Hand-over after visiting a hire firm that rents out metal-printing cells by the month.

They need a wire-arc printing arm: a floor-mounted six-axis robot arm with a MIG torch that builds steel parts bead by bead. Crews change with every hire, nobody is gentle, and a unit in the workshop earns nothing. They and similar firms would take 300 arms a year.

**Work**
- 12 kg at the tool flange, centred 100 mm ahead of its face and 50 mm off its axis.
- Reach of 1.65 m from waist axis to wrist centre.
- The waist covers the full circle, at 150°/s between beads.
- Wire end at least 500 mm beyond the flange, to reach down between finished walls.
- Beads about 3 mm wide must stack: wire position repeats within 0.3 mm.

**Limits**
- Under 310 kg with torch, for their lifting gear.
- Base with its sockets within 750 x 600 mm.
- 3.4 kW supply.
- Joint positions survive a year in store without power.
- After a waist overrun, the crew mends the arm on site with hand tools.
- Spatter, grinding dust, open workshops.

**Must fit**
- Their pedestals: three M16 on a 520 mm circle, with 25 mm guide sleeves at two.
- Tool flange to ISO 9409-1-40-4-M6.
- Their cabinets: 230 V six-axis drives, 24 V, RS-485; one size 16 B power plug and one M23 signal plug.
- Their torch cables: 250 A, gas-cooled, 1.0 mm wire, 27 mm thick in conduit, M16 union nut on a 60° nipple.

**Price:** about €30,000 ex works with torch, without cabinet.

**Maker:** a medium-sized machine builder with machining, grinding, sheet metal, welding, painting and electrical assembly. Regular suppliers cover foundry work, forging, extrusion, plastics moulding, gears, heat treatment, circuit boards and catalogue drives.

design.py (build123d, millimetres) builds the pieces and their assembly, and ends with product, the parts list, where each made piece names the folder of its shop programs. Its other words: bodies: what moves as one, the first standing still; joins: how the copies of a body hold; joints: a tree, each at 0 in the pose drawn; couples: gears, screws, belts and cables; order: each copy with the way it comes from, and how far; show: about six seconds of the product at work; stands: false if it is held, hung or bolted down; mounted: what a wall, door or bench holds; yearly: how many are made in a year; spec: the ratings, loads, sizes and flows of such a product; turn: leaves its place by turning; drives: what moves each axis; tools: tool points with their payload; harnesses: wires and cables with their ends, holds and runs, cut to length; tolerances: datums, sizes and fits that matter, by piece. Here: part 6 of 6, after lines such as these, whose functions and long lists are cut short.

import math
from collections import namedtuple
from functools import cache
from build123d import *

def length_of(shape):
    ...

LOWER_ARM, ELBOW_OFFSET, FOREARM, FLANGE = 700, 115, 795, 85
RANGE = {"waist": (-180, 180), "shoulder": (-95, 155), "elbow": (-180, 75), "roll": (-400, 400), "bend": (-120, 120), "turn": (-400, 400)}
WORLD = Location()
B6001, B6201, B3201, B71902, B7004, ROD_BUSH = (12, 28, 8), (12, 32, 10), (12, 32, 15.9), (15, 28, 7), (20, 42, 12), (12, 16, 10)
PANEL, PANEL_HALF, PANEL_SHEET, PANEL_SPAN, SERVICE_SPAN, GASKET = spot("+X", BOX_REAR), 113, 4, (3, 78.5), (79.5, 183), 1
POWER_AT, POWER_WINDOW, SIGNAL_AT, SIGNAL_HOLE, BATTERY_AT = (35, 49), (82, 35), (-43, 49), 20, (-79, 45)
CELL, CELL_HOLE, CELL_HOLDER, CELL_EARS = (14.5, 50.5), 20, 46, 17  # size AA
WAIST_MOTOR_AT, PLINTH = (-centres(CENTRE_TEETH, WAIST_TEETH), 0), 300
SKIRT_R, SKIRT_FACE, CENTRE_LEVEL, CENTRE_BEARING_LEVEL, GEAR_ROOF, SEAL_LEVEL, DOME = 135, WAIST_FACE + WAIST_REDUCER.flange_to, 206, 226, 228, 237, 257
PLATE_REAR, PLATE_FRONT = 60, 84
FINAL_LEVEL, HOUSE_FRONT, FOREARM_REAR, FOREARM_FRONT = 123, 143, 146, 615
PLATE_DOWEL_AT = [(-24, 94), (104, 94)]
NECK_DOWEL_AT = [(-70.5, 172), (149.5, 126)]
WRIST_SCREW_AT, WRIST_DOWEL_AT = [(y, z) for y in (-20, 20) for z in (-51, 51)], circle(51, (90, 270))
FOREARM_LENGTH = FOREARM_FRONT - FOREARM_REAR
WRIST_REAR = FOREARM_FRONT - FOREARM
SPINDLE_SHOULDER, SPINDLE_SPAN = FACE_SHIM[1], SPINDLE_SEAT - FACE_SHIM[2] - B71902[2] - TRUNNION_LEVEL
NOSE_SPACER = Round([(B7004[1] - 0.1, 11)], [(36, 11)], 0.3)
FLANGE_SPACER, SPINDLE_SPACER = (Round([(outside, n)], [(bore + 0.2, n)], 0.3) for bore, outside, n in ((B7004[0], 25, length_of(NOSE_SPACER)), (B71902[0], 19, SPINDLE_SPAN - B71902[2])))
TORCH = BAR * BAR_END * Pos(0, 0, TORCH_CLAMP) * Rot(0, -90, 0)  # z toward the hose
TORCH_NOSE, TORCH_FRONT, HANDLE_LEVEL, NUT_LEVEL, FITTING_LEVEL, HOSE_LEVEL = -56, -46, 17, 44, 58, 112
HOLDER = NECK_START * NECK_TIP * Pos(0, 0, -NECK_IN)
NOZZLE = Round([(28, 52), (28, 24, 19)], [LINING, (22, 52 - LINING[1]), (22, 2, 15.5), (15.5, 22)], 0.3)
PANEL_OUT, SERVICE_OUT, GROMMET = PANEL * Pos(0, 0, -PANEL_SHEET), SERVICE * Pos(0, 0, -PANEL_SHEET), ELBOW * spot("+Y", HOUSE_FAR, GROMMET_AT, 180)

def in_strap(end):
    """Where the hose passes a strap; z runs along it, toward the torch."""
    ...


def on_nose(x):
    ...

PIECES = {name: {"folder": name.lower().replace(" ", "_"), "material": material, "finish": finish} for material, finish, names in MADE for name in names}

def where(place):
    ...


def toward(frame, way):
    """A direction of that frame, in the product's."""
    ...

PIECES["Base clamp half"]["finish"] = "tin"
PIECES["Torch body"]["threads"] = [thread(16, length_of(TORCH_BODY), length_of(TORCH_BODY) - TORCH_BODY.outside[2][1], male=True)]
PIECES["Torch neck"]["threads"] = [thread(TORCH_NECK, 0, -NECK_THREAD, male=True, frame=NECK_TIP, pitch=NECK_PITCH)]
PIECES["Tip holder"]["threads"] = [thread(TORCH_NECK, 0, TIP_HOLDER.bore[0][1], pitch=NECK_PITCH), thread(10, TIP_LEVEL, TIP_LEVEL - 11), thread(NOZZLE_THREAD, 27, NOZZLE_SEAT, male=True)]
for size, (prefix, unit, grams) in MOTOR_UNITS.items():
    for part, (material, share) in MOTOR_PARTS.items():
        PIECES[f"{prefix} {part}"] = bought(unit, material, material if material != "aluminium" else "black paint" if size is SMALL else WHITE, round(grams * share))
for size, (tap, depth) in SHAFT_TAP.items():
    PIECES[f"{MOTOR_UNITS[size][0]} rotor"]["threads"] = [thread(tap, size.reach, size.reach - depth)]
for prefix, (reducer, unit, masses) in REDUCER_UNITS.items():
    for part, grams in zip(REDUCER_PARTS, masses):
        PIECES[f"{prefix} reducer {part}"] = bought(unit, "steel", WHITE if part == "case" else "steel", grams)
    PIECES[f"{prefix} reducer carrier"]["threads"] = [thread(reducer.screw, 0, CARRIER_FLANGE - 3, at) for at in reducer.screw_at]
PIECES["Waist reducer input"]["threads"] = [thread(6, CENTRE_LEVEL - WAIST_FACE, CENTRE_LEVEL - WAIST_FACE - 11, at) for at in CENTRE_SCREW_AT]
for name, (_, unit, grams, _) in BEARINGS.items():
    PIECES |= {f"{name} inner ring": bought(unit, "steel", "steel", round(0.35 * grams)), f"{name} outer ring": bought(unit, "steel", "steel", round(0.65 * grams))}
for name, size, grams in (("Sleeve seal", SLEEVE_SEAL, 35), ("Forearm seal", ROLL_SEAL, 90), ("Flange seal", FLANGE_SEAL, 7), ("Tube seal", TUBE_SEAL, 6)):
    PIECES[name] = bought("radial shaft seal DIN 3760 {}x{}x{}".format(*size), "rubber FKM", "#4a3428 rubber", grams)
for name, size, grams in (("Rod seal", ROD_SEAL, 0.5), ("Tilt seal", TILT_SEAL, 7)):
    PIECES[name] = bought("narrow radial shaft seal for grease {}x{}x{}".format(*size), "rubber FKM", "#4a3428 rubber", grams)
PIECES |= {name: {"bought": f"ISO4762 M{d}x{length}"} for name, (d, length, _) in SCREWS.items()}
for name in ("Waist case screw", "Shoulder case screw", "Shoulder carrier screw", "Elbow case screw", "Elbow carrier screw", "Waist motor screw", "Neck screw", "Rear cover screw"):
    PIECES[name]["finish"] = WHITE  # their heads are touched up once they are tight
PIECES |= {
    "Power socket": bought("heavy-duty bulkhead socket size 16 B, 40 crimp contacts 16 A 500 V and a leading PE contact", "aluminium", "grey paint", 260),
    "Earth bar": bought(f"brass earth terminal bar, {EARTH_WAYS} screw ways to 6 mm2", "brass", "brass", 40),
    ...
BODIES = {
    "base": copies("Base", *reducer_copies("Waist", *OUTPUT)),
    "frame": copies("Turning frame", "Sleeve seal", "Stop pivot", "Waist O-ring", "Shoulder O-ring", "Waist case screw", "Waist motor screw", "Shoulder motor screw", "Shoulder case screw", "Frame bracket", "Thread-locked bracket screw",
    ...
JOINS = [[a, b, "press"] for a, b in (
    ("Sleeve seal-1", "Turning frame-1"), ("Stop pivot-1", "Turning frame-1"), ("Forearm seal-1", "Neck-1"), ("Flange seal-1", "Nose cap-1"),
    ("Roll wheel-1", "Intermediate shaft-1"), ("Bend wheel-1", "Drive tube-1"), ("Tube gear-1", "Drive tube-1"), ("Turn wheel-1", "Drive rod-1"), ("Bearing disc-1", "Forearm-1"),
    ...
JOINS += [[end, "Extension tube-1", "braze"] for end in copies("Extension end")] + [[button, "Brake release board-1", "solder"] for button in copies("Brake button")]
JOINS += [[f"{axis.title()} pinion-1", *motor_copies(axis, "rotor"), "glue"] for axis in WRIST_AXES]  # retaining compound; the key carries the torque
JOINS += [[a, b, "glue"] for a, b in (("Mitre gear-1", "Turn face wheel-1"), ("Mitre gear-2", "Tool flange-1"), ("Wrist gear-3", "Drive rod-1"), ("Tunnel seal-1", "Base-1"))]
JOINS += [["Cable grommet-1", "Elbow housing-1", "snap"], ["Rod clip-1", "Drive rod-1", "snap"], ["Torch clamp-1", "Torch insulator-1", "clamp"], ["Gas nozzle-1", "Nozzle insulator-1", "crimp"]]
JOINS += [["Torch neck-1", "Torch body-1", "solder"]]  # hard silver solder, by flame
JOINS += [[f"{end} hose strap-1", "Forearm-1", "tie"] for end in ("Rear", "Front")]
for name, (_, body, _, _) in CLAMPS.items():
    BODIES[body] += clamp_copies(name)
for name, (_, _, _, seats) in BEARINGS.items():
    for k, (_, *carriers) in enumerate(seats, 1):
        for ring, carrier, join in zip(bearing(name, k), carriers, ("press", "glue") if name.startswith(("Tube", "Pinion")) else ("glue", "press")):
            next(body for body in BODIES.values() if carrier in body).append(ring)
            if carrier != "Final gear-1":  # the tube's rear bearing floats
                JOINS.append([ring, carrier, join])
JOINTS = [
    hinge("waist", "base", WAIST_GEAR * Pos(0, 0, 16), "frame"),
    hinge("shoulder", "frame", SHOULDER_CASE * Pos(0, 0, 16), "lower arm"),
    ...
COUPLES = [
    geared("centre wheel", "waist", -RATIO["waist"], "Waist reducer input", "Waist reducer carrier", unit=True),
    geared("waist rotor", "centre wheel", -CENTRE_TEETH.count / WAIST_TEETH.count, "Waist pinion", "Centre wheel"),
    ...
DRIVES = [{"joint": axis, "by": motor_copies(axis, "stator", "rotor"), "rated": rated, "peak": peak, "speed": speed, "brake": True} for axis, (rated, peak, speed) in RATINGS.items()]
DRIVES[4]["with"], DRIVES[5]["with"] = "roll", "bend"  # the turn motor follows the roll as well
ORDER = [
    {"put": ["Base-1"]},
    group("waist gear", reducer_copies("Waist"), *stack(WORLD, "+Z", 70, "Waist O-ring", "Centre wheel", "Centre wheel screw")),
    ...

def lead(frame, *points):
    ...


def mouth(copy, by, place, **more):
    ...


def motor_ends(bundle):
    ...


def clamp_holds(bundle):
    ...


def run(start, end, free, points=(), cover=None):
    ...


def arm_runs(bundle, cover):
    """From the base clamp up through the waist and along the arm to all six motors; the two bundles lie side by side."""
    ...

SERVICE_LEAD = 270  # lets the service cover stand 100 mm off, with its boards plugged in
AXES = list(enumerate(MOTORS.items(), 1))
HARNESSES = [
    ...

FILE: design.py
    {"name": "Resolver harness", "after": "Panel screw-1",
     "ends": motor_ends("signal") | {f"J{k}": {"board": "Measurement board-1", "ref": f"J{k}", "keyed": "axis tag and length"} for k, _ in AXES},
     "holds": clamp_holds("signal"),
     "runs": [*[run(f"J{k}", "base", SERVICE_LEAD, lead(PANEL, (14 * k - 95, 120, 65), (5 * k - 85, 80, 70), (3 * k - 55, 35, 80))) for k, _ in AXES], *arm_runs("signal", "sleeve")],
     "cables": [{"kind": "6x0.14 screened twisted-pair robot cable", "from": f"J{k}", "to": axis,  # the drain wire takes pin 7 at the board
                 "cores": [[net, str(n), str(n), colour, 0.02] for n, (net, colour) in
                           enumerate(zip((f"EXC_{'AB'[k > 3]}", "GND", f"SIN{k}_P", f"SIN{k}_N", f"COS{k}_P", f"COS{k}_N"), ("white", "brown", "green", "yellow", "grey", "pink")), 1)]} for k, (axis, _) in AXES]},

    {"name": "Link lead", "after": "Panel screw-1",
     "ends": {"socket": mouth("Signal socket-1", "solder", PANEL * Pos(*SIGNAL_AT, 5), pitch=3), "board": {"board": "Measurement board-1", "ref": "J7"}},
     "runs": [run("socket", "board", SERVICE_LEAD, lead(PANEL, (-60, 60, 60), (-90, 110, 100), (-88, 150, 70)), "twisted")],
     "wires": [[net, f"socket.{n}", f"board.{n}", f"AWG24 {colour}", 0.2] for n, (net, colour) in enumerate((("+24V", "red"), ("GND", "blue"), ("RS485_A", "white"), ("RS485_B", "green")), 1)]},
    {"name": "Battery lead", "after": "Panel screw-1",
     "ends": {"cell": mouth("Cell holder-1", "lead", PANEL_OUT * Pos(*BATTERY_AT, CELL_HOLDER), pitch=3), "board": {"board": "Measurement board-1", "ref": "J8"}},
     "runs": [run("cell", "board", SERVICE_LEAD, lead(PANEL, (-88, 45, 95), (-92, 140, 105), (-92, 135, 55)), "twisted")],
     "wires": [["VCELL", "cell.1", "board.1", "AWG26 red", 0.01], ["GND", "cell.2", "board.2", "AWG26 black", 0.01]]},
    # The front strap holds the torch cable; the rear one only guides it, so that it slides and swings there as the forearm rolls.
    # With the cable on, a print program keeps roll and turn within about 180 degrees.
    # Its far end stays at the wire feeder beside the robot's table, and the loop between them is long enough for the waist's whole range
    {"name": "Torch cable", "after": "Torch clamp screw-1",
     "ends": {"torch": mouth("Cable fitting-1", "fitting", TORCH * Pos(0, 0, HOSE_LEVEL)), "feeder": {"by": "open", "at": [560, 600, 420], "out": [1, 0, 0]}},
     "holds": {"strap": {"by": "Front hose strap-1", "at": where(in_strap("front")), "along": toward(in_strap("front"), "+Z"), "after": "Front hose strap-1"}},
     "runs": [run("torch", "strap", 935, lead(WORLD, (1457, 0, 536), (1535, 5, 618), (1562, 15, 720), (1530, 28, 820), (1445, 40, 890), (1336, 52, 936), (1221, 62, 954)), "conduit 20"),
              run("strap", "feeder", 3100, lead(in_strap("rear"), (0, 0, 40), (0, 0, 0), (0, 0, -40))
                  + lead(WORLD, (905, 85, 880), (890, 90, 760), (895, 100, 500), (900, 100, 45), (930, 280, -95), (980, 580, -95), (950, 740, 105), (820, 660, 380)), "conduit 20")],
     "cables": [{"kind": "black welding torch hose package for robots, 250 A, with copper strands, gas way and wire liner", "d": 15, "from": "torch", "to": "feeder"}]},
]

GAS_FLOW = {"of": "argon", "bar": 0.5, "in": where(TORCH * Pos(2.8, 0, HOSE_LEVEL - 4)), "out": where(HOLDER * Pos(6.5, 0, length_of(NOZZLE) - 2))}
DOWEL_HOLES = {
    "Motor plate": [(PLATE_REAR + 3, *at) for at in PLATE_DOWEL_AT],
    "Elbow housing": [(PLATE_REAR - 3, *at) for at in PLATE_DOWEL_AT] + [(HOUSE_FRONT - 3, *at) for at in NECK_DOWEL_AT],
    "Neck": [(HOUSE_FRONT + 3, *at) for at in NECK_DOWEL_AT],
    "Forearm": [(*at, FOREARM_LENGTH - 3) for at in WRIST_DOWEL_AT],
    "Wrist fork": [(WRIST_REAR + 3, *at) for at in WRIST_DOWEL_AT],
}
CLOSE = {name: [{"at": list(at), "size": "H7", "position": 0.03} for at in holes] for name, holes in DOWEL_HOLES.items()}
# The seats that set the waist pair's centres: the motor's is bored from the reducer's, which is probed through the hollow axis
CLOSE["Turning frame"] = [{"at": at, "size": "H7", "position": 0.05} for at in ([0, 0, SKIRT_FACE + 12], [0, 0, CENTRE_BEARING_LEVEL + 6], [*WAIST_MOTOR_AT, PLINTH - 2])]
# The ground faces that set the preload of the angular-contact pairs, before they are matched
for name, shape in (("Nose spacer", NOSE_SPACER), ("Flange spacer", FLANGE_SPACER), ("Spindle spacer", SPINDLE_SPACER)):
    CLOSE[name] = [{"at": [shape.outside[0][0] / 2 - 1, 0, length_of(shape)], "place": 0.005}]
CLOSE["Trunnion"] = [{"at": [B71902[1] / 2 - 1, 0, floor], "place": 0.005} for floor in (B71902[2], SPINDLE_SPAN)]

product = {
    "name": "Six-axis wire-arc printing robot arm",
    "yearly": 300,
    "pieces": PIECES,
    "bodies": BODIES,
    "joins": JOINS,
    "joints": JOINTS,
    "couples": COUPLES,
    "drives": DRIVES,
    "tools": [{"on": "Tool flange-1", "at": where(on_nose(FLANGE)), "payload_kg": 12}],
    "harnesses": HARNESSES,
    "order": ORDER,
    "tolerances": {name: {"general": "ISO 2768-mK", "features": features} for name, features in CLOSE.items()},
    "show": [
        {"move": {"waist": 0, "shoulder": 9, "elbow": -16, "bend": 7}, "seconds": 1, "steady": True},
        {"move": {"waist": -30, "shoulder": -4, "elbow": -20, "roll": 20, "bend": 26, "turn": -35}, "seconds": 1.2},
        {"move": {"waist": 25, "shoulder": -14, "elbow": 22, "roll": -25, "bend": -96, "turn": 30}, "seconds": 1.6},
        {"move": {"waist": 25, "shoulder": -19, "elbow": 13, "roll": -25, "bend": -82, "turn": 30}, "seconds": 1, "steady": True},
        {"move": {axis: 0 for axis in RANGE}, "seconds": 1.4},
    ],
    "stands": False,
    "mounted": ["Base-1"],
    "spec": {"grams": 272000 + 3000, "watts": 3400, "flows": [GAS_FLOW]},  # grams: the arm, and an estimate for the tool
}
